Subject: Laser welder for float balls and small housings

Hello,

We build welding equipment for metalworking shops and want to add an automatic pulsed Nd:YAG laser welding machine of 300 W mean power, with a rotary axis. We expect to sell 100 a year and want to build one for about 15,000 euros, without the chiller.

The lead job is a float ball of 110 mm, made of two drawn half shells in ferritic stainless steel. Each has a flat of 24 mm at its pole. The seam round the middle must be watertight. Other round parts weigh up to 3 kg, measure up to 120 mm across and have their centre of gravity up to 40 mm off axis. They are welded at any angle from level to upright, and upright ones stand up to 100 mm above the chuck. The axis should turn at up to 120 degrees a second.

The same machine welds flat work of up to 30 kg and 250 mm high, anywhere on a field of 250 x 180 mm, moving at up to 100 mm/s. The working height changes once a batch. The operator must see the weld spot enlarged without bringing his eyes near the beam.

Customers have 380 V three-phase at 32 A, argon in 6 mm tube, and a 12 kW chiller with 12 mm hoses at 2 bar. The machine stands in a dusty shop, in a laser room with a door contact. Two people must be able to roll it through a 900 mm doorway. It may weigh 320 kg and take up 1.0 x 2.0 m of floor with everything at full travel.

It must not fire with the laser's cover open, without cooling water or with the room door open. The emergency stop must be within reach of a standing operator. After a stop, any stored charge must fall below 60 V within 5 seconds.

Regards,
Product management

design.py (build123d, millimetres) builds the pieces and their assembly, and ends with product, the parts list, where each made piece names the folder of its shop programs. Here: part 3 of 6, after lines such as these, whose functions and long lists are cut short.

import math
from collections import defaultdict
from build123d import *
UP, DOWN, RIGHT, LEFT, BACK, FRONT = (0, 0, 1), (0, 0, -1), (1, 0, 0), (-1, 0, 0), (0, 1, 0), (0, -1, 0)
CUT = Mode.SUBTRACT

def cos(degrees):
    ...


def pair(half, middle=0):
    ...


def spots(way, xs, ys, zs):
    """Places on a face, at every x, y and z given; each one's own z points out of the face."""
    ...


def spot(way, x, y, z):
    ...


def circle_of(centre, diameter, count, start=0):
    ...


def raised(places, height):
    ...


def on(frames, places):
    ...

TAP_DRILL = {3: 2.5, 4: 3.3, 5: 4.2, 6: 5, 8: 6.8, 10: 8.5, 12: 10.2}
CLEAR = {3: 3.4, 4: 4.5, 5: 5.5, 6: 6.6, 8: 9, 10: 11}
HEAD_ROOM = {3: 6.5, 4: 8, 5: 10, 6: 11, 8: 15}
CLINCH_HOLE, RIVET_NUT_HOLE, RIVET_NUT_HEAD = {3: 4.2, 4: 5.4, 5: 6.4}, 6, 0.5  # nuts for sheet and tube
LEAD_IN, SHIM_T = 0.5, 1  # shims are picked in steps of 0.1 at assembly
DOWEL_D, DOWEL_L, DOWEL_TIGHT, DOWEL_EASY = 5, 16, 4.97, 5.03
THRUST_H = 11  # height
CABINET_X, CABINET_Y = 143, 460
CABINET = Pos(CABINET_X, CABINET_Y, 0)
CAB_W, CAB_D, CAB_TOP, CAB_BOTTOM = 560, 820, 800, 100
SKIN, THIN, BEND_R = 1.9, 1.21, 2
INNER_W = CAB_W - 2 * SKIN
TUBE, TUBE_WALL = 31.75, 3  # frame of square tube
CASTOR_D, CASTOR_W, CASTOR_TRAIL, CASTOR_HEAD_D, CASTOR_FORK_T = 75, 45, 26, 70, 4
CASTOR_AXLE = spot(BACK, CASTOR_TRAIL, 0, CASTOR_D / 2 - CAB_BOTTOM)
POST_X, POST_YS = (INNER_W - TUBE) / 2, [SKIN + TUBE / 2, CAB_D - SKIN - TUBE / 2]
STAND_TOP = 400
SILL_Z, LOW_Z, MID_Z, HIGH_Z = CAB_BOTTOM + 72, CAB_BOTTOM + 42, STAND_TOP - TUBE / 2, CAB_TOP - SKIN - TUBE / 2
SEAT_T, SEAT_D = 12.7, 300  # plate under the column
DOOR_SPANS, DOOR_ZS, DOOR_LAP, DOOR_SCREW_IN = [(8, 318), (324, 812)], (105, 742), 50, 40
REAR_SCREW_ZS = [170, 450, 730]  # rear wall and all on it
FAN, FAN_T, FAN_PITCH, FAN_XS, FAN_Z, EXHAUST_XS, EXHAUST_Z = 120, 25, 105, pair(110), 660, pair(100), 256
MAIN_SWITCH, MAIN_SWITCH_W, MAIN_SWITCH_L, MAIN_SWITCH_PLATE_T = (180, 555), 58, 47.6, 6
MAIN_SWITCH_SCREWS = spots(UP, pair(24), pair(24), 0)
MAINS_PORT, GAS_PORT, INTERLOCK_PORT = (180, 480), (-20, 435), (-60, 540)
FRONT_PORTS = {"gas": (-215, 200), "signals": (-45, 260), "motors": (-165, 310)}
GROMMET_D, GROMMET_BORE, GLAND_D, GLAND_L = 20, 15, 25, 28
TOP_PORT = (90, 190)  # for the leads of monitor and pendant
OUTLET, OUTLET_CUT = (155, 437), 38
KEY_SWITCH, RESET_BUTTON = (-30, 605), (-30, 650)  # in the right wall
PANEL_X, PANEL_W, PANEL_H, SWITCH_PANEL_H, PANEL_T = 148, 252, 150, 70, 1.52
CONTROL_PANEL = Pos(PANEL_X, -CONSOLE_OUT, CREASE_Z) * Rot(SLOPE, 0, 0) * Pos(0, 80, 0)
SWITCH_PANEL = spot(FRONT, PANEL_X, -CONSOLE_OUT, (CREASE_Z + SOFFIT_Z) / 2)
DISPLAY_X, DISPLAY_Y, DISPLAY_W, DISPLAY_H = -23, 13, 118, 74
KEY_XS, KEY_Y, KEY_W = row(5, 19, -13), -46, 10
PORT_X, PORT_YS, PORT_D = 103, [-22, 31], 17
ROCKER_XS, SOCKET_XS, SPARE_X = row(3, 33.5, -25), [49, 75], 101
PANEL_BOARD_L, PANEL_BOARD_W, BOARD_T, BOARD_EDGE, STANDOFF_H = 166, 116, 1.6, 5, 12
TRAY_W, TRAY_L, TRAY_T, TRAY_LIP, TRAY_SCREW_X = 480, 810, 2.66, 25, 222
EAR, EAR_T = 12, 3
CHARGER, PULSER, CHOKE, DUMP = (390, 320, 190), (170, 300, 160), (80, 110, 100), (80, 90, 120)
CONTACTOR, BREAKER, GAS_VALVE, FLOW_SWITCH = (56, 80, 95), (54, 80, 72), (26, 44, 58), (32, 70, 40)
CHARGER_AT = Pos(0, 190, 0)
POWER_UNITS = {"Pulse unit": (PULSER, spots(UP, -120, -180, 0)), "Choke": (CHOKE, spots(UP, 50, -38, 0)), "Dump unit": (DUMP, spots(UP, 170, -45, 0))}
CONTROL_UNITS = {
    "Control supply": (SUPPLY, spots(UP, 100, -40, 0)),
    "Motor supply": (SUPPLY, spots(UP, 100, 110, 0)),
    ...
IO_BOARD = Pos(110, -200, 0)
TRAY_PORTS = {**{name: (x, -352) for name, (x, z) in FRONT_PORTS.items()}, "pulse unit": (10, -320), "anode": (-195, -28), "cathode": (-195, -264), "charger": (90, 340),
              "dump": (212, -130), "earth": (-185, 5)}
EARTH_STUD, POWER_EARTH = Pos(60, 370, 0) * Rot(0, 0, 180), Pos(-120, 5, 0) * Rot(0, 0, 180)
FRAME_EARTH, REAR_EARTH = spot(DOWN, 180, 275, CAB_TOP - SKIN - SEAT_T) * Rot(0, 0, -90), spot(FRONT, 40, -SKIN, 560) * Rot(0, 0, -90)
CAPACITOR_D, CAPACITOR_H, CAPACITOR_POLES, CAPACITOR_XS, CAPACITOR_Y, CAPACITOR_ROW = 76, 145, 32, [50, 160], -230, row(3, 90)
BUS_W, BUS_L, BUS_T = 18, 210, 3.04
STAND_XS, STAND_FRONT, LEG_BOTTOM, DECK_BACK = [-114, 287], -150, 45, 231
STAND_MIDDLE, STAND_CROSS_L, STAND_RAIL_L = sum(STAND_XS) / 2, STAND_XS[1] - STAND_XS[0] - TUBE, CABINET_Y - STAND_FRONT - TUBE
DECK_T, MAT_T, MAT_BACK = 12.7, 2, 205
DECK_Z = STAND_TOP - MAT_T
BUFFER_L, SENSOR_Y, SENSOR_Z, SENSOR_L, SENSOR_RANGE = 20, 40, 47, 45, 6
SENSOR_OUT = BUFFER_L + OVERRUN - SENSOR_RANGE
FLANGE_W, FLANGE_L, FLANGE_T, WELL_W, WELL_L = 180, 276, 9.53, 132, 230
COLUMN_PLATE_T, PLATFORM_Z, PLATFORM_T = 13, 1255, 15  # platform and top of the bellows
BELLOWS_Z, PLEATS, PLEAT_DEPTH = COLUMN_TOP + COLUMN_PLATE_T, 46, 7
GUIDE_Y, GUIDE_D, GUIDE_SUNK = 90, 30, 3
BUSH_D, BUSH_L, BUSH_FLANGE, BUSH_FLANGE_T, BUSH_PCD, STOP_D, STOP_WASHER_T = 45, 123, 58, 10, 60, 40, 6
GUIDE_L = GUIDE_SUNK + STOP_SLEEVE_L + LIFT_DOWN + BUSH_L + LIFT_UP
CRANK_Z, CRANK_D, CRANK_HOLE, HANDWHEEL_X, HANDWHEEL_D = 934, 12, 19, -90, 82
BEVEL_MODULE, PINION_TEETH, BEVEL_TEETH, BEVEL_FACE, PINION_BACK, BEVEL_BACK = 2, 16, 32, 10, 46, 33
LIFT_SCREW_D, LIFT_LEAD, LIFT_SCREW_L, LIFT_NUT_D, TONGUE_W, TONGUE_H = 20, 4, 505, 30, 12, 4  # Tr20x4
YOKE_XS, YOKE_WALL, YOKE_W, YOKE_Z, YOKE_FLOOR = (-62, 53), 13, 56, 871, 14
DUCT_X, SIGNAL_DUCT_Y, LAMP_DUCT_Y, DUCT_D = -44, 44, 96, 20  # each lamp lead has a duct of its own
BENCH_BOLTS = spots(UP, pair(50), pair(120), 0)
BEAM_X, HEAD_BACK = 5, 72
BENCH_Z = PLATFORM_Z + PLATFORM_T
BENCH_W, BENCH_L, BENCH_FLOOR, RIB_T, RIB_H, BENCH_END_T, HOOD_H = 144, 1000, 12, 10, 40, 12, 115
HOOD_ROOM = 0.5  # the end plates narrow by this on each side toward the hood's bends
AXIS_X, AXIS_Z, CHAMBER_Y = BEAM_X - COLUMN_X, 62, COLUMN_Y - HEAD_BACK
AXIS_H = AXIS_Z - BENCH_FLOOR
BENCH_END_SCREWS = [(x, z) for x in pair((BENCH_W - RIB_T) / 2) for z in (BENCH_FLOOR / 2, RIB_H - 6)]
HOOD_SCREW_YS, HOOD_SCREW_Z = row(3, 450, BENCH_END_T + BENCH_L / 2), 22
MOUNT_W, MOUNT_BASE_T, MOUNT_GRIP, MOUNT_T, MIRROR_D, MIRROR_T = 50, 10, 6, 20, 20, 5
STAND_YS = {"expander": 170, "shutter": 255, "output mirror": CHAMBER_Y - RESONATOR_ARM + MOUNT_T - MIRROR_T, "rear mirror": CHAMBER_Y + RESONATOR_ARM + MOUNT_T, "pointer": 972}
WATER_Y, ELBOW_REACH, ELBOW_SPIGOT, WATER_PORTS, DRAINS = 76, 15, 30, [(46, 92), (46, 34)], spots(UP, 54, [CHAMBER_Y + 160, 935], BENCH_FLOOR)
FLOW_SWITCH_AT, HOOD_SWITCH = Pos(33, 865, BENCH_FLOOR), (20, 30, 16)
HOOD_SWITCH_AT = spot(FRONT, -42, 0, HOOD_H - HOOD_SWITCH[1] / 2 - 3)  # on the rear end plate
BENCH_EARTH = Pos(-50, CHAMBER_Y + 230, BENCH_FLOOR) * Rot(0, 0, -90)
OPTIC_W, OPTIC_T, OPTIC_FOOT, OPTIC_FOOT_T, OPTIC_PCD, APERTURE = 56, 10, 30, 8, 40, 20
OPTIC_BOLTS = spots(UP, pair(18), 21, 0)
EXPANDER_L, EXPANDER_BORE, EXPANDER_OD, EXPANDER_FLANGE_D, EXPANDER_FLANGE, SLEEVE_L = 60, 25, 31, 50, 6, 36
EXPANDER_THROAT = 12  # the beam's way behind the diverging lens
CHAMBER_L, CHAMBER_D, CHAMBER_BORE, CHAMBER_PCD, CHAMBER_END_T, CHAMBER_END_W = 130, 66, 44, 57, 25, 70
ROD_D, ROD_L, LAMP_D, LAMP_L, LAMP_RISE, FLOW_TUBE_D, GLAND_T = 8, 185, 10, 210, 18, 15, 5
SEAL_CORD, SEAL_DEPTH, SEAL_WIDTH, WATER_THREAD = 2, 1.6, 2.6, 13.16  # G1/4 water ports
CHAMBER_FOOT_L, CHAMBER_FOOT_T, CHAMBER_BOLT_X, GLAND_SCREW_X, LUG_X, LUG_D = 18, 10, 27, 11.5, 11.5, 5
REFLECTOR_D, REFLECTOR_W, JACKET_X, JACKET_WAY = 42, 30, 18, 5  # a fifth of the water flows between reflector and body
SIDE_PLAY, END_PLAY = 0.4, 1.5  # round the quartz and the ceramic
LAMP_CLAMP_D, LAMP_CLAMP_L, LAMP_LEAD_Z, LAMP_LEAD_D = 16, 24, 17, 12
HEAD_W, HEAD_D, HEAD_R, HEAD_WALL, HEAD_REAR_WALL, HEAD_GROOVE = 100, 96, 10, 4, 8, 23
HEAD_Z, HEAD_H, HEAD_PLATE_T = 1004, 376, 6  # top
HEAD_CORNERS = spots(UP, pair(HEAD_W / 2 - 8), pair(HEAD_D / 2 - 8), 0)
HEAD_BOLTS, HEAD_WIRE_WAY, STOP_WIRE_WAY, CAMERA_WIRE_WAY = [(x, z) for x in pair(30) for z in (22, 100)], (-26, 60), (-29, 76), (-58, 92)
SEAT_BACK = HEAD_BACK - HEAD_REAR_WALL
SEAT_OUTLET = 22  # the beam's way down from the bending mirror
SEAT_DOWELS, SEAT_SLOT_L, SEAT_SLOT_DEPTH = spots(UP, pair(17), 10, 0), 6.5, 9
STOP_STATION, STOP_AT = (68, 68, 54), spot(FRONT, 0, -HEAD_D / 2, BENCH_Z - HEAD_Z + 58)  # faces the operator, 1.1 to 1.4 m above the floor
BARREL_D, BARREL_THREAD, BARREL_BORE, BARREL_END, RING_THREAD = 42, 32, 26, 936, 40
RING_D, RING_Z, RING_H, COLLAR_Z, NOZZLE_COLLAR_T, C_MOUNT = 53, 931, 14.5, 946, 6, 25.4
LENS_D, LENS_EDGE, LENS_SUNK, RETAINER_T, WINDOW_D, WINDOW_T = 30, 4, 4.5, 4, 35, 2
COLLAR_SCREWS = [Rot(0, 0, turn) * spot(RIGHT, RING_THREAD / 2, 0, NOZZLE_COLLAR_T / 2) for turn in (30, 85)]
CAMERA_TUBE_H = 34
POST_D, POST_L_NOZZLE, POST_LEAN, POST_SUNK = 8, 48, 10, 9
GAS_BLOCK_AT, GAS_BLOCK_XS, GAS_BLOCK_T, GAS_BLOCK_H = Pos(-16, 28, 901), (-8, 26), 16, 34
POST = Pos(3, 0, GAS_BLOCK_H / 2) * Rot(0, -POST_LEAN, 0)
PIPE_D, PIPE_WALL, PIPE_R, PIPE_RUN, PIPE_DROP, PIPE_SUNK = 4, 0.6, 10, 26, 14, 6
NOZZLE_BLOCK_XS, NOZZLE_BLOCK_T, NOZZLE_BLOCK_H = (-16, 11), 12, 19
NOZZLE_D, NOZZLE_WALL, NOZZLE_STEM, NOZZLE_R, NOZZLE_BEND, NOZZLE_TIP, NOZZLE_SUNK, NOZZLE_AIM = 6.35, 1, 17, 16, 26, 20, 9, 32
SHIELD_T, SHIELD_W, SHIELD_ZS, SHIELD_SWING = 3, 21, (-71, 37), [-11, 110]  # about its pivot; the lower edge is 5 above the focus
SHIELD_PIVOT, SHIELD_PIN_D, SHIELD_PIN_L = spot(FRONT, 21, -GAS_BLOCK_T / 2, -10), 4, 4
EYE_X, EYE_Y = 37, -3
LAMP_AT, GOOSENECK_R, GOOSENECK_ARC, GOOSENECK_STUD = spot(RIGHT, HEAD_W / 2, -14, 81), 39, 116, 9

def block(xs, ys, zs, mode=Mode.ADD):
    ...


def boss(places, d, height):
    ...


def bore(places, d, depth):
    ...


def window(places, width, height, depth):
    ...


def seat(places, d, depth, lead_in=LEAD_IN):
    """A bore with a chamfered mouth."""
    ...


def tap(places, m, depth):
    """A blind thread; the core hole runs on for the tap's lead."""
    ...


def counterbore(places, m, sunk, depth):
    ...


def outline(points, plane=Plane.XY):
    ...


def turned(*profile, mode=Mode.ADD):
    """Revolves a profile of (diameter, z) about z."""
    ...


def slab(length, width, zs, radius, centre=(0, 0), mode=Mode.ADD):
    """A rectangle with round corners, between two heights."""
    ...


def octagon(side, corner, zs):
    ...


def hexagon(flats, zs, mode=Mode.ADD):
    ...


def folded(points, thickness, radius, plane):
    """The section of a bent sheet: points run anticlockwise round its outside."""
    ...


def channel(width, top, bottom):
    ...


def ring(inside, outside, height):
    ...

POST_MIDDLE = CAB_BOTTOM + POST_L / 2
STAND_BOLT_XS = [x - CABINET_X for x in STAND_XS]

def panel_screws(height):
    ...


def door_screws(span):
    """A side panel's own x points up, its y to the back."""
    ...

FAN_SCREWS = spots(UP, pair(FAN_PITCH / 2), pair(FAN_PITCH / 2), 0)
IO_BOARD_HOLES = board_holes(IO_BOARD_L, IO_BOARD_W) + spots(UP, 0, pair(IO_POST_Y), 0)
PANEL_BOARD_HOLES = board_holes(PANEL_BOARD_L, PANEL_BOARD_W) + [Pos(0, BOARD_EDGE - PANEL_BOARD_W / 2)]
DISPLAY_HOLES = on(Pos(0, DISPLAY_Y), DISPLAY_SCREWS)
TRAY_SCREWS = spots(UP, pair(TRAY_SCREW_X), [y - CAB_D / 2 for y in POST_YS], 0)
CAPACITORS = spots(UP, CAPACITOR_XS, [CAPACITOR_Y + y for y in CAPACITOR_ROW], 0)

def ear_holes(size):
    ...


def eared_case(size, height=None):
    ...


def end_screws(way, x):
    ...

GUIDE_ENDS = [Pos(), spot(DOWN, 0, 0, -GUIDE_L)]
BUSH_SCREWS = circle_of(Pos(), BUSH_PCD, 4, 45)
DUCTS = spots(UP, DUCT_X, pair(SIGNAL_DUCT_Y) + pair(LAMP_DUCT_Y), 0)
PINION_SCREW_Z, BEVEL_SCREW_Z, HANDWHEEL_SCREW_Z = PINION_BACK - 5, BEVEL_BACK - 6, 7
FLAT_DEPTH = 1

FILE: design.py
def make_lift_nut():
    """z runs downward from the crank's axis."""
    collar, floor = CRANK_Z - YOKE_Z - YOKE_FLOOR - THRUST_H, CRANK_Z - YOKE_Z + 0.1
    with BuildPart() as nut:
        turned((LIFT_SCREW_D, 14), (LIFT_NUT_D, 14), (LIFT_NUT_D, BEVEL_BACK), (44, BEVEL_BACK), (44, collar), (LIFT_NUT_D, collar), (LIFT_NUT_D, floor),
               (28.6, floor), (28.6, floor + 1.6), (LIFT_NUT_D, floor + 1.6), (LIFT_NUT_D, floor + 5), (LIFT_SCREW_D, floor + 5))  # DIN 471 groove
        window(spot(RIGHT, LIFT_NUT_D / 2, 0, BEVEL_SCREW_Z), 8, LIFT_NUT_D, FLAT_DEPTH)
    return nut.part


def make_lift_screw():
    with BuildPart() as screw:
        turned((0, TONGUE_H), (LIFT_SCREW_D, TONGUE_H), (LIFT_SCREW_D, 2 - LIFT_SCREW_L), (LIFT_SCREW_D - 4, -LIFT_SCREW_L), (0, -LIFT_SCREW_L))
        window(spots(UP, 0, pair(TONGUE_W), TONGUE_H), LIFT_SCREW_D, TONGUE_W, TONGUE_H)
        bore(Pos(0, 0, TONGUE_H), 6, 14)
    return screw.part


def make_circlip():
    with BuildPart() as clip:
        add(ring(28.6, 35.6, 1.5))
        window(Pos(16, 0, 1.5), 8, 3, 1.5)
    return clip.part


def make_crank_bush():
    with BuildPart() as bush:
        turned((CRANK_D, -5), (18, -5), (18, 0), (24, 0), (24, 3), (CRANK_D, 3))
    return bush.part


def make_guide_rod():
    with BuildPart() as rod:
        boss(Pos(0, 0, -GUIDE_L), GUIDE_D, GUIDE_L)
        chamfer(rod.edges().filter_by(GeomType.CIRCLE), LEAD_IN)
        bore(GUIDE_ENDS, 10, 22)
    return rod.part


def make_ball_bush():
    with BuildPart() as bush:
        boss(Pos(0, 0, BUSH_FLANGE_T - BUSH_L), BUSH_D, BUSH_L)
        octagon(BUSH_FLANGE, 5, (0, BUSH_FLANGE_T))
        bore(Pos(0, 0, BUSH_FLANGE_T), GUIDE_D + 0.04, BUSH_L)
        bore(raised(BUSH_SCREWS, BUSH_FLANGE_T), CLEAR[6], BUSH_FLANGE_T)
    return bush.part


def make_duct_bush():
    """Lines the column plate where the leads slide through it."""
    with BuildPart() as bush:
        turned((16, 3), (DUCT_D + 4, 3), (DUCT_D + 4, 0), (DUCT_D, 0), (DUCT_D, -COLUMN_PLATE_T), (DUCT_D - 0.6, -COLUMN_PLATE_T - 3), (16, -COLUMN_PLATE_T - 3))
        fillet(bush.edges().filter_by(GeomType.CIRCLE).group_by(SortBy.RADIUS)[0], 1.5)
    return bush.part


def make_bellows():
    step = (PLATFORM_Z - BELLOWS_Z) / (2 * PLEATS)

    def pleats(inset):
        margins = [2 * (inset + PLEAT_DEPTH * (1 - k % 2)) for k in range(2 * PLEATS + 1)]
        return [Face.make_rect(FLANGE_W - margin, FLANGE_L - margin, Plane.XY.offset(k * step)) for k, margin in enumerate(margins)]

    with BuildPart() as bellows:
        loft(pleats(0), ruled=True)
        loft(pleats(2), ruled=True, mode=CUT)
    return bellows.part


# ---------------------------------------------------------------- Optical bench

OPTIC_SCREWS = circle_of(Pos(), OPTIC_PCD, 3, 90)
OPTIC_FACE = spot(FRONT, 0, 0, AXIS_H)
CHAMBER = Pos(AXIS_X, CHAMBER_Y, AXIS_Z + LAMP_RISE / 2)
CHAMBER_FOOT_YS = pair((CHAMBER_L + CHAMBER_FOOT_L) / 2 + CHAMBER_END_T, CHAMBER_Y)
CHAMBER_BOLTS = spots(UP, pair(CHAMBER_BOLT_X, AXIS_X), CHAMBER_FOOT_YS, BENCH_FLOOR)
CHAMBER_DOWELS = spots(UP, AXIS_X, CHAMBER_FOOT_YS, BENCH_FLOOR)  # the chamber lifts off them for a new lamp, and goes back in line
CHAMBER_SCREWS = circle_of(Pos(), CHAMBER_PCD, 4, 45)
CHAMBER_WAYS = [(-LAMP_RISE / 2, ROD_D), (LAMP_RISE / 2, LAMP_D)]
GLAND_SCREWS = spots(UP, pair(GLAND_SCREW_X), 0, 0)
HOOD_SCREWS = spots(LEFT, -BENCH_W / 2, HOOD_SCREW_YS, HOOD_SCREW_Z) + spots(RIGHT, BENCH_W / 2, HOOD_SCREW_YS, HOOD_SCREW_Z)


def bench_section():
    """Across the extrusion: height, then width."""
    half, inner = BENCH_W / 2, BENCH_W / 2 - RIB_T
    return outline([(0, -half), (RIB_H, -half), (RIB_H, -inner), (BENCH_FLOOR, -inner), (BENCH_FLOOR, inner), (RIB_H, inner), (RIB_H, half), (0, half)])


def make_bench():
    over_column = Pos(0, CHAMBER_Y, BENCH_FLOOR)
    with BuildPart() as bench:
        extrude(Plane.ZX.offset(BENCH_END_T) * bench_section(), BENCH_L, dir=BACK)
        bore(on(over_column, DUCTS), GLAND_D, BENCH_FLOOR)  # M25x1.5
        bore(DRAINS, 8, BENCH_FLOOR)
        bore(CHAMBER_DOWELS, DOWEL_TIGHT, BENCH_FLOOR)
        bore(on(FLOW_SWITCH_AT, ear_holes(FLOW_SWITCH)), 4, BENCH_FLOOR)
        bore(on(over_column, BENCH_BOLTS), CLEAR[6], BENCH_FLOOR)
        bore(on(spots(UP, AXIS_X, list(STAND_YS.values()), BENCH_FLOOR), OPTIC_BOLTS), 5, BENCH_FLOOR)
        bore(CHAMBER_BOLTS + [BENCH_EARTH], 5, BENCH_FLOOR)
        bore(HOOD_SCREWS, 4, RIB_T)
        tap([spot(way, x, y, z) for way, y in ((FRONT, BENCH_END_T), (BACK, BENCH_END_T + BENCH_L)) for x, z in BENCH_END_SCREWS], 4, 15)
    return bench.part


def bench_end():
    foot, top = BENCH_W / 2, BENCH_W / 2 - HOOD_ROOM
    with BuildPart() as plate:
        extrude(outline([(-foot, 0), (foot, 0), (top, HOOD_H), (-top, HOOD_H)], Plane.XZ), BENCH_END_T, dir=BACK)
        chamfer(plate.edges().filter_by(Axis.Y).group_by(Axis.Z)[-1], 3)
        bore([spot(FRONT, x, 0, z) for x, z in BENCH_END_SCREWS], CLEAR[4], BENCH_END_T)
    return plate.part


def make_bench_rear():
    with BuildPart() as plate:
        add(bench_end())
        bore([spot(FRONT, x, 0, z) for x, z in WATER_PORTS], 20, BENCH_END_T)  # M20x1
        bore(on(HOOD_SWITCH_AT, ear_holes(HOOD_SWITCH)), 4, BENCH_END_T)
    return plate.part


def make_hood_switch():
    with BuildPart() as switch:
        eared_case(HOOD_SWITCH)
        boss(spot(BACK, 0, 0, HOOD_SWITCH[2] / 2), 6, HOOD_H - HOOD_SWITCH_AT.position.Z)  # the plunger, as the hood holds it in
    return switch.part


def make_bench_front():
    beam = spot(FRONT, AXIS_X, 0, AXIS_Z)
    with BuildPart() as plate:
        add(bench_end())
        bore([spot(FRONT, x, 0, z) for x, z in BENCH_END_SCREWS], HEAD_ROOM[4], 4.5)
        bore(beam, APERTURE, BENCH_END_T)
        bore(on(beam, OPTIC_SCREWS), HEAD_ROOM[4], BENCH_END_T)
        bore([spot(FRONT, x, 0, z) for x, z in HEAD_BOLTS], CLEAR[5], BENCH_END_T)
        bore([spot(FRONT, x, 0, z) for x, z in (HEAD_WIRE_WAY, STOP_WIRE_WAY, CAMERA_WIRE_WAY)], 9, BENCH_END_T)
    return plate.part


def make_hood():
    with BuildPart() as hood:
        extrude(folded(channel(BENCH_W + 2 * THIN, HOOD_H + THIN, 10), THIN, BEND_R, Plane.XZ), BENCH_L + 2 * BENCH_END_T, dir=BACK)
        bore(raised(HOOD_SCREWS, THIN), CLEAR[4] + 0.3, THIN)
    return hood.part


def make_optic_stand():
    with BuildPart() as stand:
        block(pair(OPTIC_W / 2), (0, OPTIC_T), (0, AXIS_H + OPTIC_W / 2))
        chamfer(stand.edges().filter_by(Axis.Y).group_by(Axis.Z)[-1], 12)
        block(pair(OPTIC_W / 2), (0, OPTIC_FOOT), (0, OPTIC_FOOT_T))
        bore(OPTIC_FACE, APERTURE + 2, OPTIC_T)
        bore(on(OPTIC_FACE, OPTIC_SCREWS), 4, OPTIC_T)
        bore(raised(OPTIC_BOLTS, OPTIC_FOOT_T), CLEAR[5], OPTIC_FOOT_T)
    return stand.part


MIRROR_SCREW = spot(RIGHT, MOUNT_W / 2, 0, MOUNT_T - MIRROR_T / 2)


def make_mirror_mount():
    """Its own springs draw the front plate onto a ball and two fine adjusters."""
    pivot, first, _, second = circle_of(Pos(0, 0, MOUNT_BASE_T), 54, 4, 45)
    with BuildPart() as mount:
        slab(MOUNT_W, MOUNT_W, (0, MOUNT_BASE_T), 4)
        boss([pivot, first, second], 5, 2)
        slab(MOUNT_W, MOUNT_W, (MOUNT_BASE_T + 2, MOUNT_T), 4)
        boss(raised([first, second], 2), 8, 18)
        bore(Pos(0, 0, MOUNT_T), 16, MOUNT_T)
        seat(Pos(0, 0, MOUNT_T), MIRROR_D + 0.1, MIRROR_T)
        counterbore(raised(OPTIC_SCREWS, MOUNT_T), 4, MOUNT_T - MOUNT_GRIP, MOUNT_T)
        bore(MIRROR_SCREW, 3, MOUNT_W / 2)
    return mount.part


def make_optic(d, edge, crown=0):
    """A round window, mirror or lens; crown is the height of its curved face."""
    with BuildPart() as glass:
        with BuildSketch(Plane.XZ):
            with BuildLine():
                Polyline((0, edge + crown), (0, 0), (d / 2 - 0.4, 0), (d / 2, 0.4), (d / 2, edge))
                if crown:
                    TangentArc((0, edge + crown), (d / 2, edge), tangent=(1, 0))
                else:
                    Line((0, edge), (d / 2, edge))
            make_face()
        revolve(axis=Axis.Z)
    return glass.part


def make_pointer():
    with BuildPart() as pointer:
        turned((0, 0), (MIRROR_D - 1, 0), (MIRROR_D, 0.5), (MIRROR_D, 8), (12, 8), (12, 22), (6, 22), (6, 20), (0, 20))
    return pointer.part


def make_shutter():
    with BuildPart() as shutter:
        slab(52, 52, (0, 16), 6)
        boss(Pos(0, -16, 16), 18, 20)  # solenoid
        bore(Pos(0, 0, 16), 12, 16)
        bore(raised(OPTIC_SCREWS, 16), CLEAR[4], 16)
    return shutter.part


def make_expander_tube():
    with BuildPart() as tube:
        turned((EXPANDER_THROAT, 0), (EXPANDER_FLANGE_D, 0), (EXPANDER_FLANGE_D, EXPANDER_FLANGE), (EXPANDER_OD, EXPANDER_FLANGE), (EXPANDER_OD, EXPANDER_L), (EXPANDER_THROAT, EXPANDER_L))
        seat(Pos(0, 0, EXPANDER_L), EXPANDER_BORE, SLEEVE_L + 4)
        seat(spot(DOWN, 0, 0, 0), 14.1, 4)
        bore(raised(OPTIC_SCREWS, EXPANDER_FLANGE), CLEAR[4], EXPANDER_FLANGE)
        bore(spot(RIGHT, EXPANDER_OD / 2, 0, EXPANDER_L - 8), 3, EXPANDER_OD / 2)
    return tube.part


def make_expander_sleeve():
    """Slides in the tube to set the spot's size."""
    with BuildPart() as sleeve:
        add(ring(18, EXPANDER_BORE - 0.06, SLEEVE_L))
        chamfer(sleeve.edges().filter_by(GeomType.CIRCLE).group_by(SortBy.RADIUS)[-1], LEAD_IN)
        seat(Pos(0, 0, SLEEVE_L), MIRROR_D + 0.1, MIRROR_T)
    return sleeve.part


def make_chamber_body():
    ends = [Pos(0, 0, CHAMBER_L / 2), spot(DOWN, 0, 0, -CHAMBER_L / 2)]
    with BuildPart() as body:
        Cylinder(CHAMBER_D / 2, CHAMBER_L)
        Hole(CHAMBER_BORE / 2)
        bore(ends, CHAMBER_BORE + 2 * SEAL_WIDTH, SEAL_DEPTH)
        tap(on(ends, CHAMBER_SCREWS), 4, 7)
    return body.part

def chamber_end(side):
    """z runs outward from the body's end; the drilling from one side feeds the flow tubes of rod and lamp, and the jacket round the reflector."""
    port_z, bottom = WATER_Y - CHAMBER_L / 2, -AXIS_H - LAMP_RISE / 2
    port = spot(side, side[0] * CHAMBER_END_W / 2, 0, port_z)
    with BuildPart() as end:
        block(pair(CHAMBER_END_W / 2), (bottom, CHAMBER_END_W / 2), (0, CHAMBER_END_T))
        chamfer(end.edges().filter_by(Axis.Z).group_by(Axis.Y)[-1], 8)
        block(pair(CHAMBER_END_W / 2), (bottom, bottom + CHAMBER_FOOT_T), (0, CHAMBER_END_T + CHAMBER_FOOT_L))
        boss(Pos(0, 0, -4), CHAMBER_BORE - 0.1, 4)
        bore(spots(DOWN, pair(LUG_X), 0, -4), LUG_D, 4)  # for the reflector's lugs
        for y, d in CHAMBER_WAYS:
            bore(spot(DOWN, 0, y, -4), FLOW_TUBE_D + SIDE_PLAY, 4)
            bore(spot(DOWN, 0, y, 0), 13, port_z + 7)
            bore(Pos(0, y, CHAMBER_END_T), d + 0.2, CHAMBER_END_T)
            bore(Pos(0, y, CHAMBER_END_T), d + 2 * SEAL_DEPTH - 0.2, SEAL_WIDTH)
            tap(on(Pos(0, y, CHAMBER_END_T), GLAND_SCREWS), 3, 9)
        bore(port, 11, CHAMBER_END_W / 2 + JACKET_X + JACKET_WAY)
        bore(spots(DOWN, pair(JACKET_X), 0, -4), JACKET_WAY, port_z + 4)
        bore(port, 11.8, 21)
        bore(port, WATER_THREAD, 14)
        bore(raised(CHAMBER_SCREWS, CHAMBER_END_T), CLEAR[4], CHAMBER_END_T)
        bore(spots(FRONT, pair(CHAMBER_BOLT_X), bottom, CHAMBER_END_T + CHAMBER_FOOT_L / 2), CLEAR[5], CHAMBER_FOOT_T)
        bore(spot(FRONT, 0, bottom, CHAMBER_END_T + CHAMBER_FOOT_L / 2), DOWEL_D + 0.2, CHAMBER_FOOT_T)
    return end.part


def make_front_chamber_end():
    return chamber_end(RIGHT)


def make_rear_chamber_end():
    return chamber_end(LEFT)


def gland_plate(hole):
    slab(32, LAMP_RISE - 1, (0, GLAND_T), 5)
    bore(Pos(0, 0, GLAND_T), hole, GLAND_T)
    bore(raised(GLAND_SCREWS, GLAND_T), CLEAR[3], GLAND_T)


def make_lamp_gland():
    with BuildPart() as plate:
        gland_plate(LAMP_D + 0.5)
    return plate.part


def make_rod_gland():
    """Its lip keeps the rod in place and shades the seal from the beam."""
    with BuildPart() as plate:
        gland_plate(ROD_D - 0.8)
        bore(spot(DOWN, 0, 0, 0), ROD_D + 0.4, (ROD_L - CHAMBER_L) / 2 - CHAMBER_END_T + 0.4)
    return plate.part


def make_reflector():
    with BuildPart() as reflector:
        with BuildSketch():
            Circle(REFLECTOR_D / 2)
            Rectangle(REFLECTOR_W, CHAMBER_BORE, mode=Mode.INTERSECT)
            SlotCenterToCenter(LAMP_RISE, FLOW_TUBE_D + 3 * SIDE_PLAY, rotation=90, mode=CUT)
        extrude(amount=(CHAMBER_L - END_PLAY) / 2 - 4, both=True)
        boss(spots(UP, pair(LUG_X), 0, (END_PLAY - CHAMBER_L) / 2), LUG_D - SIDE_PLAY, CHAMBER_L - END_PLAY)
    return reflector.part


def make_flash_lamp():
    with BuildPart() as lamp:
        Cylinder(LAMP_D / 2, LAMP_L)
        Cylinder(2.5, LAMP_L + 28)
    return lamp.part


def make_lamp_clamp():
    """Takes the lamp's pin at one end; the lead is silver-soldered into the cross hole."""
    with BuildPart() as clamp:
        add(ring(5.1, LAMP_CLAMP_D, LAMP_CLAMP_L))
        chamfer(clamp.edges().filter_by(GeomType.CIRCLE).group_by(SortBy.RADIUS)[-1], LEAD_IN)
        bore(spot(BACK, 0, LAMP_CLAMP_D / 2, 6), 3, LAMP_CLAMP_D / 2)
        bore(spot(RIGHT, LAMP_CLAMP_D / 2, 0, LAMP_LEAD_Z), 8.5, LAMP_CLAMP_D)
    return clamp.part


def make_water_elbow():
    with BuildPart() as elbow:
        boss(Pos(0, 0, -12), WATER_THREAD, 12)
        hexagon(17, (0, 6))
        boss(Pos(0, 0, 6), 16, ELBOW_REACH + 2)
        boss(spot(LEFT, 0, 0, ELBOW_REACH), 12, ELBOW_SPIGOT)
        bore(Pos(0, 0, ELBOW_REACH + 4.5), 9, ELBOW_REACH + 17)
        bore(spot(LEFT, -ELBOW_SPIGOT, 0, ELBOW_REACH), 8.5, ELBOW_SPIGOT)
    return elbow.part


# ---------------------------------------------------------------- Head

BEAM_IN_HEAD = (AXIS_X, HEAD_D / 2 - HEAD_BACK)
BARREL_MOUTH = Pos(0, 0, BARREL_END - HEAD_Z + HEAD_PLATE_T)
POST_AT = GAS_BLOCK_AT * POST
POST_IN_COLLAR = POST_AT * Pos(0, 0, (COLLAR_Z + NOZZLE_COLLAR_T / 2 - POST_AT.position.Z) / cos(POST_LEAN))


def head_section():
    with BuildSketch() as section:
        RectangleRounded(HEAD_W, HEAD_D, HEAD_R)
        with Locations((0, (HEAD_WALL - HEAD_REAR_WALL) / 2)):
            RectangleRounded(HEAD_W - 2 * HEAD_WALL, HEAD_D - HEAD_WALL - HEAD_REAR_WALL, HEAD_R - HEAD_WALL, mode=CUT)
        with Locations(HEAD_CORNERS):
            RectangleRounded(11, 11, 2)
        with Locations(spots(UP, pair(HEAD_GROOVE), -HEAD_D / 2, 0) + spots(UP, pair(HEAD_W / 2), pair(HEAD_GROOVE), 0)):
            Rectangle(2, 2, mode=CUT)
    return section.face()


def make_head_housing():
    rise = BENCH_Z - HEAD_Z
    beam = spot(FRONT, AXIS_X, HEAD_D / 2 - HEAD_REAR_WALL, rise + AXIS_Z)
    with BuildPart() as housing:
        extrude(head_section(), HEAD_H, dir=UP)
        tap(raised(HEAD_CORNERS, HEAD_H) + on(Rot(180, 0, 0), HEAD_CORNERS), 4, 12)
        bore(beam, APERTURE, HEAD_REAR_WALL)
        bore(on(beam, OPTIC_SCREWS), CLEAR[4], HEAD_REAR_WALL)
        bore([spot(BACK, x, HEAD_D / 2, rise + z) for x, z in HEAD_BOLTS], 5, HEAD_REAR_WALL)
        bore([spot(BACK, x, HEAD_D / 2, rise + z) for x, z in (HEAD_WIRE_WAY, STOP_WIRE_WAY)], 9, HEAD_REAR_WALL)
        bore(on(beam, SEAT_DOWELS), DOWEL_TIGHT, HEAD_REAR_WALL)
        tap(on(STOP_AT, ear_holes(STOP_STATION)), 4, 9)
        bore(spot(FRONT, STOP_WIRE_WAY[0], -HEAD_D / 2, rise + STOP_WIRE_WAY[1]), 7, HEAD_WALL)
        bore(LAMP_AT, 8, HEAD_WALL)  # M8x1 for the gooseneck
    return housing.part


def make_head_plate():
    with BuildPart() as plate:
        slab(HEAD_W, HEAD_D, (0, HEAD_PLATE_T), HEAD_R)
        bore(raised(HEAD_CORNERS, HEAD_PLATE_T), CLEAR[4], HEAD_PLATE_T)
        bore(Pos(*BEAM_IN_HEAD, HEAD_PLATE_T), BARREL_THREAD, HEAD_PLATE_T)  # M32x1
    return plate.part


def make_mirror_seat():
    """Carries the bending mirror at 45 degrees, dowelled and screwed to the head; the camera's crosshair is set to the burn mark. The origin is where the beam turns."""
    back = spot(BACK, 0, SEAT_BACK, 0) * Rot(0, 0, 180)
    hole, slot = on(back, SEAT_DOWELS)
    with BuildPart() as wedge:
        extrude(outline([(-16, -20), (SEAT_BACK, -20), (SEAT_BACK, 26), (26, 26), (-16, -16)], Plane.YZ), 23, both=True)
        bore(back, APERTURE, SEAT_BACK + 16)
        bore(spot(DOWN, 0, 0, -20), SEAT_OUTLET, 36)
        tap(on(back, OPTIC_SCREWS), 4, 11)
        bore(hole, DOWEL_EASY, 10)
        with BuildSketch(Plane(slot)):
            SlotOverall(SEAT_SLOT_L, DOWEL_EASY)  # in line with the hole: the second dowel only keeps the seat from turning
        extrude(amount=-SEAT_SLOT_DEPTH, mode=CUT)
    return wedge.part


def make_bending_mirror():
    with BuildPart() as mirror_glass:
        block(pair(16), pair(20), (0, 3))
    return mirror_glass.part


def make_lens_barrel():
    """The shoulder against the head plate is z = 0."""
    end, collar = (z - HEAD_Z + HEAD_PLATE_T for z in (BARREL_END, COLLAR_Z + NOZZLE_COLLAR_T))
    with BuildPart() as barrel:
        turned((BARREL_BORE, HEAD_PLATE_T), (BARREL_THREAD - 1.4, HEAD_PLATE_T), (BARREL_THREAD, HEAD_PLATE_T - 0.7), (BARREL_THREAD, 2), (BARREL_THREAD - 1.6, 2),
               (BARREL_THREAD - 1.6, 0), (BARREL_D, 0), (BARREL_D, collar), (RING_THREAD, collar), (RING_THREAD, end + 0.7), (RING_THREAD - 1.4, end), (BARREL_BORE, end))
        bore(spot(DOWN, 0, 0, end), BARREL_THREAD, LENS_SUNK + 1.5)  # M32x1 for the retainer
        bore(spot(DOWN, 0, 0, end), LENS_D + 0.2, LENS_SUNK + LENS_EDGE)
    return barrel.part


def make_lens_ring():
    """Holds the cover glass only: it seats on the barrel's end, and an O-ring on its ledge presses the glass."""
    floor = BARREL_END - RING_Z
    ledge = floor - WINDOW_T - SEAL_DEPTH
    with BuildPart() as cap:
        turned((28, 0), (RING_D - 6, 0), (RING_D, 3), (RING_D, RING_H - LEAD_IN), (RING_D - 1, RING_H), (RING_THREAD, RING_H), (RING_THREAD, floor),  # M40x1
               (WINDOW_D + 0.2, floor), (WINDOW_D + 0.2, ledge), (28, ledge))
    return cap.part


def make_focus_lens():
    with BuildPart() as lens:
        add(make_optic(LENS_D, LENS_EDGE))
        add(make_optic(BARREL_BORE - 1, LENS_EDGE, 1.6))
    return lens.part


def make_lens_retainer():
    """Keeps the lens in the barrel while the cover glass is changed."""
    with BuildPart() as retainer:
        turned((24, 0), (BARREL_THREAD, 0), (BARREL_THREAD, RETAINER_T - LEAD_IN), (BARREL_THREAD - 2 * LEAD_IN, RETAINER_T), (24, RETAINER_T))  # M32x1
        bore(spots(DOWN, pair(13.7), 0, 0), 1.5, 2)  # for a pin spanner
    return retainer.part


def make_camera_tube():
    """The shoulder against the head plate is z = 0; the top is a C-mount, 1 inch x 32."""
    with BuildPart() as tube:
        turned((18, -HEAD_PLATE_T), (BARREL_THREAD - 1.4, -HEAD_PLATE_T), (BARREL_THREAD, 0.7 - HEAD_PLATE_T), (BARREL_THREAD, -2), (BARREL_THREAD - 1.6, -2),
               (BARREL_THREAD - 1.6, 0), (BARREL_D, 0), (BARREL_D, CAMERA_TUBE_H), (C_MOUNT - 1.4, CAMERA_TUBE_H), (C_MOUNT - 1.4, CAMERA_TUBE_H + 1.5),
               (C_MOUNT, CAMERA_TUBE_H + 1.5), (C_MOUNT, CAMERA_TUBE_H + 4), (C_MOUNT - 1, CAMERA_TUBE_H + 4.5), (18, CAMERA_TUBE_H + 4.5))
        seat(spot(DOWN, 0, 0, -HEAD_PLATE_T), 25.2, 9)
    return tube.part


def make_camera():
    with BuildPart() as camera:
        boss(Pos(), 32, 8)
        slab(38, 38, (8, 50), 4)
        bore(spot(DOWN, 0, 0, 0), C_MOUNT, 7)
        boss(Pos(0, 0, 50), 10, 10)
    return camera.part


def make_nozzle_collar():
    """Two set screws hold it against the barrel's shoulder, clear of the lens ring; its underside is z = 0."""
    post = Pos(0, 0, -COLLAR_Z) * POST_IN_COLLAR
    with BuildPart() as collar:
        with BuildSketch() as plan:
            Circle(RING_D / 2 + 1)
            for (x, y), width in (((post.position.X, post.position.Y), 17), ((EYE_X, EYE_Y), 10)):
                SlotCenterPoint((x / 2, y / 2), (x, y), width)
            fillet([v for v in plan.vertices() if abs(math.hypot(v.X, v.Y) - RING_D / 2 - 1) < 0.01], 3.5)
            Circle(RING_THREAD / 2 + 0.1, mode=CUT)
        extrude(amount=NOZZLE_COLLAR_T)
        bore(raised([post], 6), POST_D + 0.1, 12)
        bore(post * spot(BACK, 0, 10, 0), 3, 10)
        bore(raised(COLLAR_SCREWS, 8), 3, 9)
        bore(Pos(EYE_X, EYE_Y, NOZZLE_COLLAR_T), CLEAR[4], NOZZLE_COLLAR_T)
    return collar.part


def make_nozzle_post():
    with BuildPart() as post:
        turned((0, 0), (POST_D - 1, 0), (POST_D, LEAD_IN), (POST_D, POST_L_NOZZLE), (12, POST_L_NOZZLE), (12, POST_L_NOZZLE + 5), (10, POST_L_NOZZLE + 6), (0, POST_L_NOZZLE + 6))
    return post.part


def make_gas_block():
    """The origin is where the two gas drillings meet."""
    with BuildPart() as body:
        block(GAS_BLOCK_XS, pair(GAS_BLOCK_T / 2), pair(GAS_BLOCK_H / 2))
        inlet, outlet = spot(LEFT, GAS_BLOCK_XS[0], 1.5, 0), spot(FRONT, 0, -GAS_BLOCK_T / 2, 0)
        bore(inlet, 5, 5.3)
        bore(inlet, TAP_DRILL[5], 10)
        bore(outlet, PIPE_D + 0.1, PIPE_SUNK)
        bore(outlet, 2.8, 9.5)
        bore(raised([POST], 2), POST_D + 0.1, POST_SUNK + 2)
        bore(POST * spot(BACK, 0, GAS_BLOCK_T / 2, -POST_SUNK / 2), 3, GAS_BLOCK_T / 2)
        tap(SHIELD_PIVOT, 3, 7)
    return body.part


def bent_tube(d, wall, first, radius, angle, last):
    """Starts at the origin along +z and bends toward +x."""
    with BuildLine() as path:
        stem = Line((0, 0), (0, first))
        bend = JernArc(stem @ 1, stem % 1, radius, -angle)
        PolarLine(bend @ 1, last, 90 - angle)
    with BuildPart() as tube:
        with BuildSketch():
            Circle(d / 2)
            Circle(d / 2 - wall, mode=CUT)
        sweep(path=Plane.XZ * path.wire())
    return tube.part


def make_gas_pipe():
    return bent_tube(PIPE_D, PIPE_WALL, PIPE_RUN, PIPE_R, 90, PIPE_DROP)


def make_nozzle():
    return bent_tube(NOZZLE_D, NOZZLE_WALL, NOZZLE_STEM, NOZZLE_R, NOZZLE_BEND, NOZZLE_TIP)


def make_nozzle_block():
    """The origin is where the pipe enters its top."""
    with BuildPart() as body:
        block(NOZZLE_BLOCK_XS, pair(NOZZLE_BLOCK_T / 2), (-NOZZLE_BLOCK_H, 0))
        bore(Pos(), PIPE_D + 0.1, PIPE_SUNK)
        bore(Pos(), 2.8, NOZZLE_BLOCK_H)
        bore(spot(DOWN, 0, 0, -NOZZLE_BLOCK_H), NOZZLE_D + 0.05, NOZZLE_SUNK)
        bore(spot(LEFT, NOZZLE_BLOCK_XS[0], 0, NOZZLE_SUNK / 2 - NOZZLE_BLOCK_H), 4, -NOZZLE_BLOCK_XS[0])
    return body.part


def make_glare_shield():
    """Hangs on a friction pivot at the origin: it is swung up for tall fixtures, and gives way to a push of 1 N."""
    middle, length = sum(SHIELD_ZS) / 2, SHIELD_ZS[1] - SHIELD_ZS[0]
    with BuildPart() as shield:
        with BuildSketch():
            Circle(6)
            with Locations((SHIELD_W / 2, middle)):
                RectangleRounded(SHIELD_W, length, 2)
                SlotOverall(length - 12, 2.5, rotation=90, mode=CUT)
            Circle(SHIELD_PIN_D / 2 + 0.1, mode=CUT)
        extrude(amount=SHIELD_T)
    return shield.part


def make_shield_screw():
    with BuildPart() as screw:
        turned((0, -5), (3, -5), (3, 0), (SHIELD_PIN_D, 0), (SHIELD_PIN_D, SHIELD_PIN_L), (7, SHIELD_PIN_L), (7, SHIELD_PIN_L + 2.5), (0, SHIELD_PIN_L + 2.5))
        hexagon(2, (SHIELD_PIN_L + 0.5, SHIELD_PIN_L + 2.5), CUT)
    return screw.part


def make_swivel_eye():
    """Holds a second nozzle or a wire guide; the origin is its face against the collar."""
    with BuildPart() as eye:
        with BuildSketch(Plane.XZ) as side:
            with Locations((3, -4.5)):
                Rectangle(20, 9)
            with Locations((14.5, -1)):
                Circle(8)
            fillet([v for v in side.vertices() if 5 < v.X < 8], 1.5)
            with Locations((14.5, 0)):
                Circle(3.2, mode=CUT)
        extrude(amount=6, both=True)
        bore(Pos(), 4, 9)
    return eye.part


GOOSENECK_END = Pos(0, 0, 5) * Pos(GOOSENECK_R, 0, 0) * Rot(0, GOOSENECK_ARC, 0) * Pos(-GOOSENECK_R, 0, 2)


def make_gooseneck():
    with BuildPart() as neck:
        add(bent_tube(6, 1, 5, GOOSENECK_R, GOOSENECK_ARC, 2))
        turned((4, -GOOSENECK_STUD), (8, -GOOSENECK_STUD), (8, 0), (11, 0), (11, 4), (4, 4))
    return neck.part


def make_lamp_head():
    with BuildPart() as head:
        with BuildSketch(Plane.XZ):
            with BuildLine():
                Polyline((4.5, 0), (0, 0), (0, 49), (7, 49))
                Spline((7, 49), (8, 38), (10.5, 20), (8.5, 8), (4.5, 0))
            make_face()
        revolve(axis=Axis.Z)
    return head.part


# ---------------------------------------------------------------- Where each piece goes, in the order of assembly

# Set screws, and all screws of slides, rotary unit and lift, go in with thread locker.
PLACES, BODIES, JOINS = defaultdict(list), defaultdict(list, frame=[]), []


class Group:
    """Pieces that are put together aside; their places and ways are given in its frame."""

    def __init__(self, name, frame=Location(), body="frame"):
        self.name, self.frame, self.body, self.steps = name, frame, body, []

    def put(self, piece, places=Location(), way=None, travel=40, body=None, together=False):
        """Adds copies and gives their names. Without a way, each comes down its own z; together: in one step with the piece before."""
        names, steps = [], {}
        for place in on(self.frame, places if isinstance(places, list) else [places]):
            PLACES[piece].append(place)
            names.append(f"{piece}-{len(PLACES[piece])}")
            steps.setdefault(heading(self.frame, way) if way else heading(place, UP), []).append(names[-1])
        BODIES[body or self.body] += names
        if together:
            self.steps[-1]["put"] += names
        else:
            self.steps += [{"put": put, "from": side, "travel": travel} for side, put in steps.items()]
        return names

    def take(self, group, way=UP, travel=100):
        self.steps += [{"group": group.name, "steps": group.steps}, {"put": ["@" + group.name], "from": heading(self.frame, way), "travel": travel}]

    def via(self, *moves):
        """Gives the last step a way in of several moves, counted from its place outward."""
        self.steps[-1] = {"put": self.steps[-1]["put"], "path": [heading(self.frame, move) for move in moves]}

    def clinch(self, m, places, thickness, sheet):
        """Presses nuts into the far side of a sheet, behind the places."""
        join(self.put(f"Clinch nut M{m}", on(places, spots(DOWN, 0, 0, -thickness)), travel=8), sheet, "press")

    def earth(self, place, length=8):
        """An earth tag on bare metal, under a toothed washer."""
        for piece, height in (("Earth tag", 0), ("Toothed washer", 1), (f"Screw M5x{length}", 1.6)):
            self.put(piece, raised([place], height))

    def bearing(self, number, place, shaft, turning, housed, travel=40):
        inner = self.put(f"Bearing {number} inner ring", place, travel=travel, body=turning)
        join(inner, shaft, "press")
        return self.put(f"Bearing {number} outer ring", place, body=housed, together=True)


def point(frame, *local):
    return [round(v, 3) for v in (frame * Pos(*local)).position]


def heading(frame, way):
    return tuple(round(v, 5) + 0.0 for v in (frame * Pos(*way)).position - frame.position)


def join(firsts, seconds, kind):
    """Joins copies in pairs, or many to one."""
    JOINS.extend([a, b, kind] for a, b in zip(firsts, seconds * len(firsts) if len(seconds) == 1 else seconds))


def weld(copies, others):
    """MIG welds between each of the copies and each of the others."""
    JOINS.extend([a, b, "weld"] for a in copies for b in others)


def side_panels(span):
    left = spot(LEFT, -CAB_W / 2, sum(span) / 2, sum(DOOR_ZS) / 2)
    return [left, Pos(CAB_W, 0, 0) * left * Rot(180, 0, 0)]


def build_cabinet():
    g = Group("cabinet weldment", CABINET)
    fronts = g.put("Front post", [Pos(-POST_X, POST_YS[0], POST_MIDDLE), Pos(POST_X, POST_YS[0], POST_MIDDLE) * Rot(0, 0, 180)])
    bearers = g.put("Front rail", spots(RIGHT, 0, POST_YS[0], [LOW_Z, MID_Z]), FRONT)
    weld(bearers, fronts)
    rails = g.put("Long rail", spots(BACK, pair(POST_X), CAB_D / 2, [SILL_Z, HIGH_Z]))  # the sills close the gap beside the power tray to 6 mm
    rears = g.put("Rear post", spots(UP, pair(POST_X), POST_YS[1], POST_MIDDLE), BACK)
    for side in (0, 1):
        weld(rails[2 * side:2 * side + 2], [fronts[side], rears[side]])
    crosses = g.put("Cross rail", spots(RIGHT, 0, POST_YS[1], [LOW_Z, MID_Z, HIGH_Z]), BACK)
    weld(crosses, rears)
    join(g.put("Castor plug", [spot(DOWN, x, y, CAB_BOTTOM) for y in POST_YS for x in pair(POST_X)]), fronts + rears, "weld")
    weld(g.put("Column seat", Pos(0, 0, CAB_TOP - SKIN - SEAT_T)), rails[1::2])
    weld(g.put("Front wall", way=FRONT), fronts)
    top = Group("top cover", CABINET)
    cover = top.put("Top cover")
    top.clinch(3, on(CONTROL_PANEL, panel_screws(PANEL_H)) + on(SWITCH_PANEL, panel_screws(SWITCH_PANEL_H)), SKIN, cover)
    g.take(top, FRONT, CAB_D + 20)
    weld(cover, rails[1::2])
    for side, (piece, way, x) in enumerate((("Left wall", LEFT, -CAB_W / 2), ("Right wall", RIGHT, INNER_W / 2))):
        skin = Group(piece.lower(), CABINET)
        wall = skin.put(piece, Pos(x, 0, 0))
        skin.clinch(4, [place for span in DOOR_SPANS for place in on(side_panels(span)[side], door_screws(span))], SKIN, wall)
        g.take(skin, way, 40)
        weld(wall, [fronts[side], rears[side]])
    for z, front, back in zip((LOW_Z, MID_Z), bearers, crosses):
        join(g.put("Rivet nut", on(Pos(0, CAB_D / 2, z + TUBE / 2), TRAY_SCREWS), travel=15), [front, back] * 2, "crimp")
    join(g.put("Rivet nut", spots(BACK, pair(POST_X), CAB_D - SKIN, REAR_SCREW_ZS)), sorted(rears * len(REAR_SCREW_ZS)), "crimp")
    g.earth(FRAME_EARTH, 10)
    return g


LEG_Y, TIE_Z = STAND_FRONT + TUBE / 2, DECK_Z - DECK_T - TUBE / 2


def build_stand():
    g = Group("stand weldment")
    legs = g.put("Stand leg", spots(UP, STAND_XS, LEG_Y, (STAND_TOP + LEG_BOTTOM) / 2))
    ties = g.put("Stand tie", spots(RIGHT, STAND_MIDDLE, LEG_Y, [LOW_Z, TIE_Z]), FRONT)
    weld(ties, legs)
    rails = g.put("Stand rail", spots(BACK, STAND_XS, CABINET_Y - STAND_RAIL_L / 2, [LOW_Z, MID_Z]))
    join(rails, [legs[0]] * 2 + [legs[1]] * 2, "weld")
    back_tie = g.put("Stand tie", spot(RIGHT, STAND_MIDDLE, DECK_BACK - TUBE / 2, TIE_Z), UP, 50)
    weld(back_tie, rails[1::2])
    join(g.put("Stand plug", spots(DOWN, STAND_XS, LEG_Y, LEG_BOTTOM) + spots(BACK, STAND_XS, CABINET_Y, [LOW_Z, MID_Z])), legs + rails, "weld")
    weld(g.put("Deck", Pos(STAND_MIDDLE, 0, DECK_Z - DECK_T)), ties[1:] + back_tie + rails[1::2])
    return g


POWER, CONTROL = (CABINET * Pos(0, CAB_D / 2, z + TUBE / 2 + RIVET_NUT_HEAD + TRAY_T) for z in (LOW_Z, MID_Z))
REAR = CABINET * Pos(0, CAB_D + RIVET_NUT_HEAD, 0)


def build_tray(piece, frame, units, earth, more_nuts=()):
    g = Group(piece.lower(), frame)
    sheet = g.put(piece)
    g.clinch(4, [*more_nuts, *[hole for size, places in units.values() for hole in on(places, ear_holes(size))]], TRAY_T, sheet)
    g.clinch(5, earth, TRAY_T, sheet)
    if frame is CONTROL:
        join(g.put("Stand-off", raised(on(IO_BOARD, IO_BOARD_HOLES), -TRAY_T), DOWN), sheet, "press")
    g.earth(earth)
    for name, (size, places) in units.items():
        g.put(name, places, travel=size[2] + 120)
        g.put("Screw M4x8", raised(on(places, ear_holes(size)), EAR_T), travel=20)
    return g


def build_power_tray():
    g = build_tray("Power tray", POWER, POWER_UNITS, POWER_EARTH, on(CHARGER_AT, ear_holes(CHARGER)))
    g.put("Capacitor", CAPACITORS, travel=220)
    g.put("Nut M8", on(CAPACITORS, spots(DOWN, 0, 0, -TRAY_T)))
    g.put("Bus bar", on(spots(UP, CAPACITOR_XS, CAPACITOR_Y, CAPACITOR_H), spots(UP, pair(CAPACITOR_POLES / 2), 0, 0)))
    g.put("Screw M5x10", on(CAPACITORS, spots(UP, pair(CAPACITOR_POLES / 2), 0, CAPACITOR_H + BUS_T)))
    return g


def build_control_tray():
    g = build_tray("Control tray", CONTROL, CONTROL_UNITS, EARTH_STUD)
    holes = on(IO_BOARD, IO_BOARD_HOLES)
    g.put("Interface board", IO_BOARD * Pos(0, 0, STANDOFF_H - TRAY_T))
    g.put("Button screw M3x6", raised(holes, STANDOFF_H - TRAY_T + BOARD_T))
    join(g.put("Tray grommet", [Pos(*port) for port in TRAY_PORTS.values()]), ["Control tray-1"], "snap")
    return g


PANEL_BOARD = Pos(DISPLAY_X, 0, PANEL_T - STANDOFF_H) * Rot(0, 180, 0)


def build_control_panel():
    g = Group("control panel", CABINET * CONTROL_PANEL)
    holes, face = on(PANEL_BOARD, PANEL_BOARD_HOLES), PANEL_T - STANDOFF_H
    panel = g.put("Control panel")
    join(g.put("Stand-off", raised(holes, -STANDOFF_H), UP), panel, "press")
    join(g.put("Bezel", Pos(0, 0, PANEL_T)), panel, "glue")
    join(g.put("Cord grip", Pos(PORT_X, PORT_YS[0], PANEL_T)), panel, "snap")
    card = Group("panel board", g.frame)
    board = card.put("Panel board", PANEL_BOARD)
    join(card.put("Display", Pos(DISPLAY_X, DISPLAY_Y, face)) + card.put("Panel key", spots(UP, KEY_XS, KEY_Y, face)), board, "solder")
    card.put("Button screw M3x6", raised(on(PANEL_BOARD, DISPLAY_HOLES), BOARD_T))
    g.take(card, DOWN, 40)
    g.put("Button screw M3x6", raised(holes, BOARD_T))
    return g


def build_switch_panel():
    g = Group("switch panel", CABINET * SWITCH_PANEL)
    panel = g.put("Switch panel")
    for place, colour in zip(spots(UP, ROCKER_XS, 0, PANEL_T), ("Green", "Green", "Red")):
        join(g.put("Rocker housing", place), panel, "snap")
        g.put(f"{colour} rocker", place, together=True)
    for piece, x in zip(("Motor socket", "Spare socket"), SOCKET_XS):
        g.put(piece, Pos(x, 0, PANEL_T))
    g.put("Socket nut", spots(DOWN, SOCKET_XS, 0, 0))
    return g


def fit_cabinet(machine):
    g = Group("cabinet", CABINET)
    g.steps = machine.steps
    g.take(build_cabinet())
    for corner in spots(UP, pair(POST_X), POST_YS, CAB_BOTTOM):
        corner *= Rot(0, 0, 0 if corner.position.X < 0 else 180)
        g.put("Castor", corner, DOWN, 30)
        g.put("Castor wheel", corner * CASTOR_AXLE * Pos(0, 0, -CASTOR_W / 2), together=True)
    g.take(build_stand(), FRONT)
    g.put("Screw M8x20", spots(BACK, STAND_BOLT_XS, SKIN + TUBE_WALL, [LOW_Z, MID_Z]))
    g.via((0, 60, 0), (60, 0, 0), (0, 0, 60), (0, CAB_D, 0))
    gas, *glands = [spot(FRONT, x, 0, z) for x, z in FRONT_PORTS.values()] + [Pos(*TOP_PORT, CAB_TOP)]
    join(g.put("Wall grommet", gas), ["Front wall-1"], "snap")
    g.put("Cable gland", glands)
    g.put("Cable gland nut", on(glands, spots(DOWN, 0, 0, -SKIN)))
    join(g.put("Service socket", spot(FRONT, OUTLET[0], 0, OUTLET[1])), ["Front wall-1"], "snap")
    g.put("Key switch", spot(RIGHT, CAB_W / 2, *KEY_SWITCH), travel=60)
    g.put("Key switch nut", spot(LEFT, INNER_W / 2, *KEY_SWITCH), travel=50)
    g.put("Reset button", spot(RIGHT, CAB_W / 2, *RESET_BUTTON), travel=60)
    g.put("Key switch nut", spot(LEFT, INNER_W / 2, *RESET_BUTTON), travel=50)
    for group, place, height in ((build_control_panel(), CONTROL_PANEL, PANEL_H), (build_switch_panel(), SWITCH_PANEL, SWITCH_PANEL_H)):
        g.take(group, heading(place, UP), 50)
        g.put("Button screw M3x6", raised(on(place, panel_screws(height)), PANEL_T))
    g.put("Motor plug", SWITCH_PANEL * Pos(SOCKET_XS[0], 0, PANEL_T))
    for group in (build_power_tray(), build_control_tray()):
        g.frame = group.frame
        g.take(group)
        g.via((0, 0, 14), (0, CAB_D + 20, 0))
        g.put("Button screw M4x16", TRAY_SCREWS)
        g.via((0, 0, 120), (0, CAB_D + 20, 0))
        if group.frame is POWER:
            g.put("Capacitor charger", CHARGER_AT, BACK, CAB_D / 2)
            g.put("Screw M4x8", raised(on(CHARGER_AT, ear_holes(CHARGER)), EAR_T))
            g.via((0, 0, 20), (0, CAB_D / 2, 0))


def close_cabinet(machine):
    rear = Group("rear wall", REAR)
    rear.clinch(5, REAR_EARTH, SKIN, rear.put("Rear wall"))
    rear.earth(REAR_EARTH)
    knob = spot(BACK, MAIN_SWITCH[0], 0, MAIN_SWITCH[1])
    rear.put("Main switch knob", knob)
    rear.put("Main switch", knob * spot(DOWN, 0, 0, -SKIN))
    rear.put("Button screw M4x16", raised(on(knob, MAIN_SWITCH_SCREWS), MAIN_SWITCH_PLATE_T))
    fans = spots(FRONT, FAN_XS, -SKIN, FAN_Z)
    rear.put("Fan", fans)
    rear.put("Button screw M4x35", on(on(fans, FAN_SCREWS), spots(DOWN, 0, 0, -SKIN)))
    rear.put("Nylon insert nut", raised(on(fans, FAN_SCREWS), FAN_T))
    for piece, ports in (("Mains gland", [MAINS_PORT]), ("Gas union", [GAS_PORT])):
        rear.put(piece, [spot(BACK, x, 0, z) for x, z in ports])
        rear.put(piece + " nut", [spot(FRONT, x, -SKIN, z) for x, z in ports])
    remote = spot(BACK, INTERLOCK_PORT[0], 0, INTERLOCK_PORT[1])
    rear.put("Interlock socket", remote)
    rear.put("Socket nut", remote * spot(DOWN, 0, 0, -SKIN))
    rear.put("Interlock plug", remote)
    g = Group("cabinet", CABINET)
    g.steps = machine.steps
    g.take(rear, BACK)
    g.put("Button screw M4x16", spots(BACK, pair(POST_X), CAB_D + RIVET_NUT_HEAD, REAR_SCREW_ZS))
    for piece, span in zip(("Front side panel", "Rear side panel"), DOOR_SPANS):
        g.put(piece, side_panels(span))
        g.put("Button screw M4x6", raised(on(side_panels(span), door_screws(span)), THIN))  # on bare spots, which earth the panel


def fit_slide_end(slide, piece, outward, inward, thickness, length):
    end = Group(f"{slide.name} {piece.lower()}", slide.frame * Pos(outward[0] * length / 2, 0, 0), slide.body)
    end.put(piece)
    end.put("Buffer", spot(inward, 0, -SENSOR_Y, SENSOR_Z))
    end.put("Limit switch", spot(outward, inward[0] * SENSOR_OUT, SENSOR_Y, SENSOR_Z), travel=60)
    end.put("Nut M8x1", [spot(outward, outward[0] * thickness, SENSOR_Y, SENSOR_Z), spot(inward, 0, SENSOR_Y, SENSOR_Z)])
    slide.take(end, outward)
    slide.put("Screw M4x30" if outward == LEFT else "Screw M4x20", end_screws(outward, outward[0] * (length / 2 + thickness)))
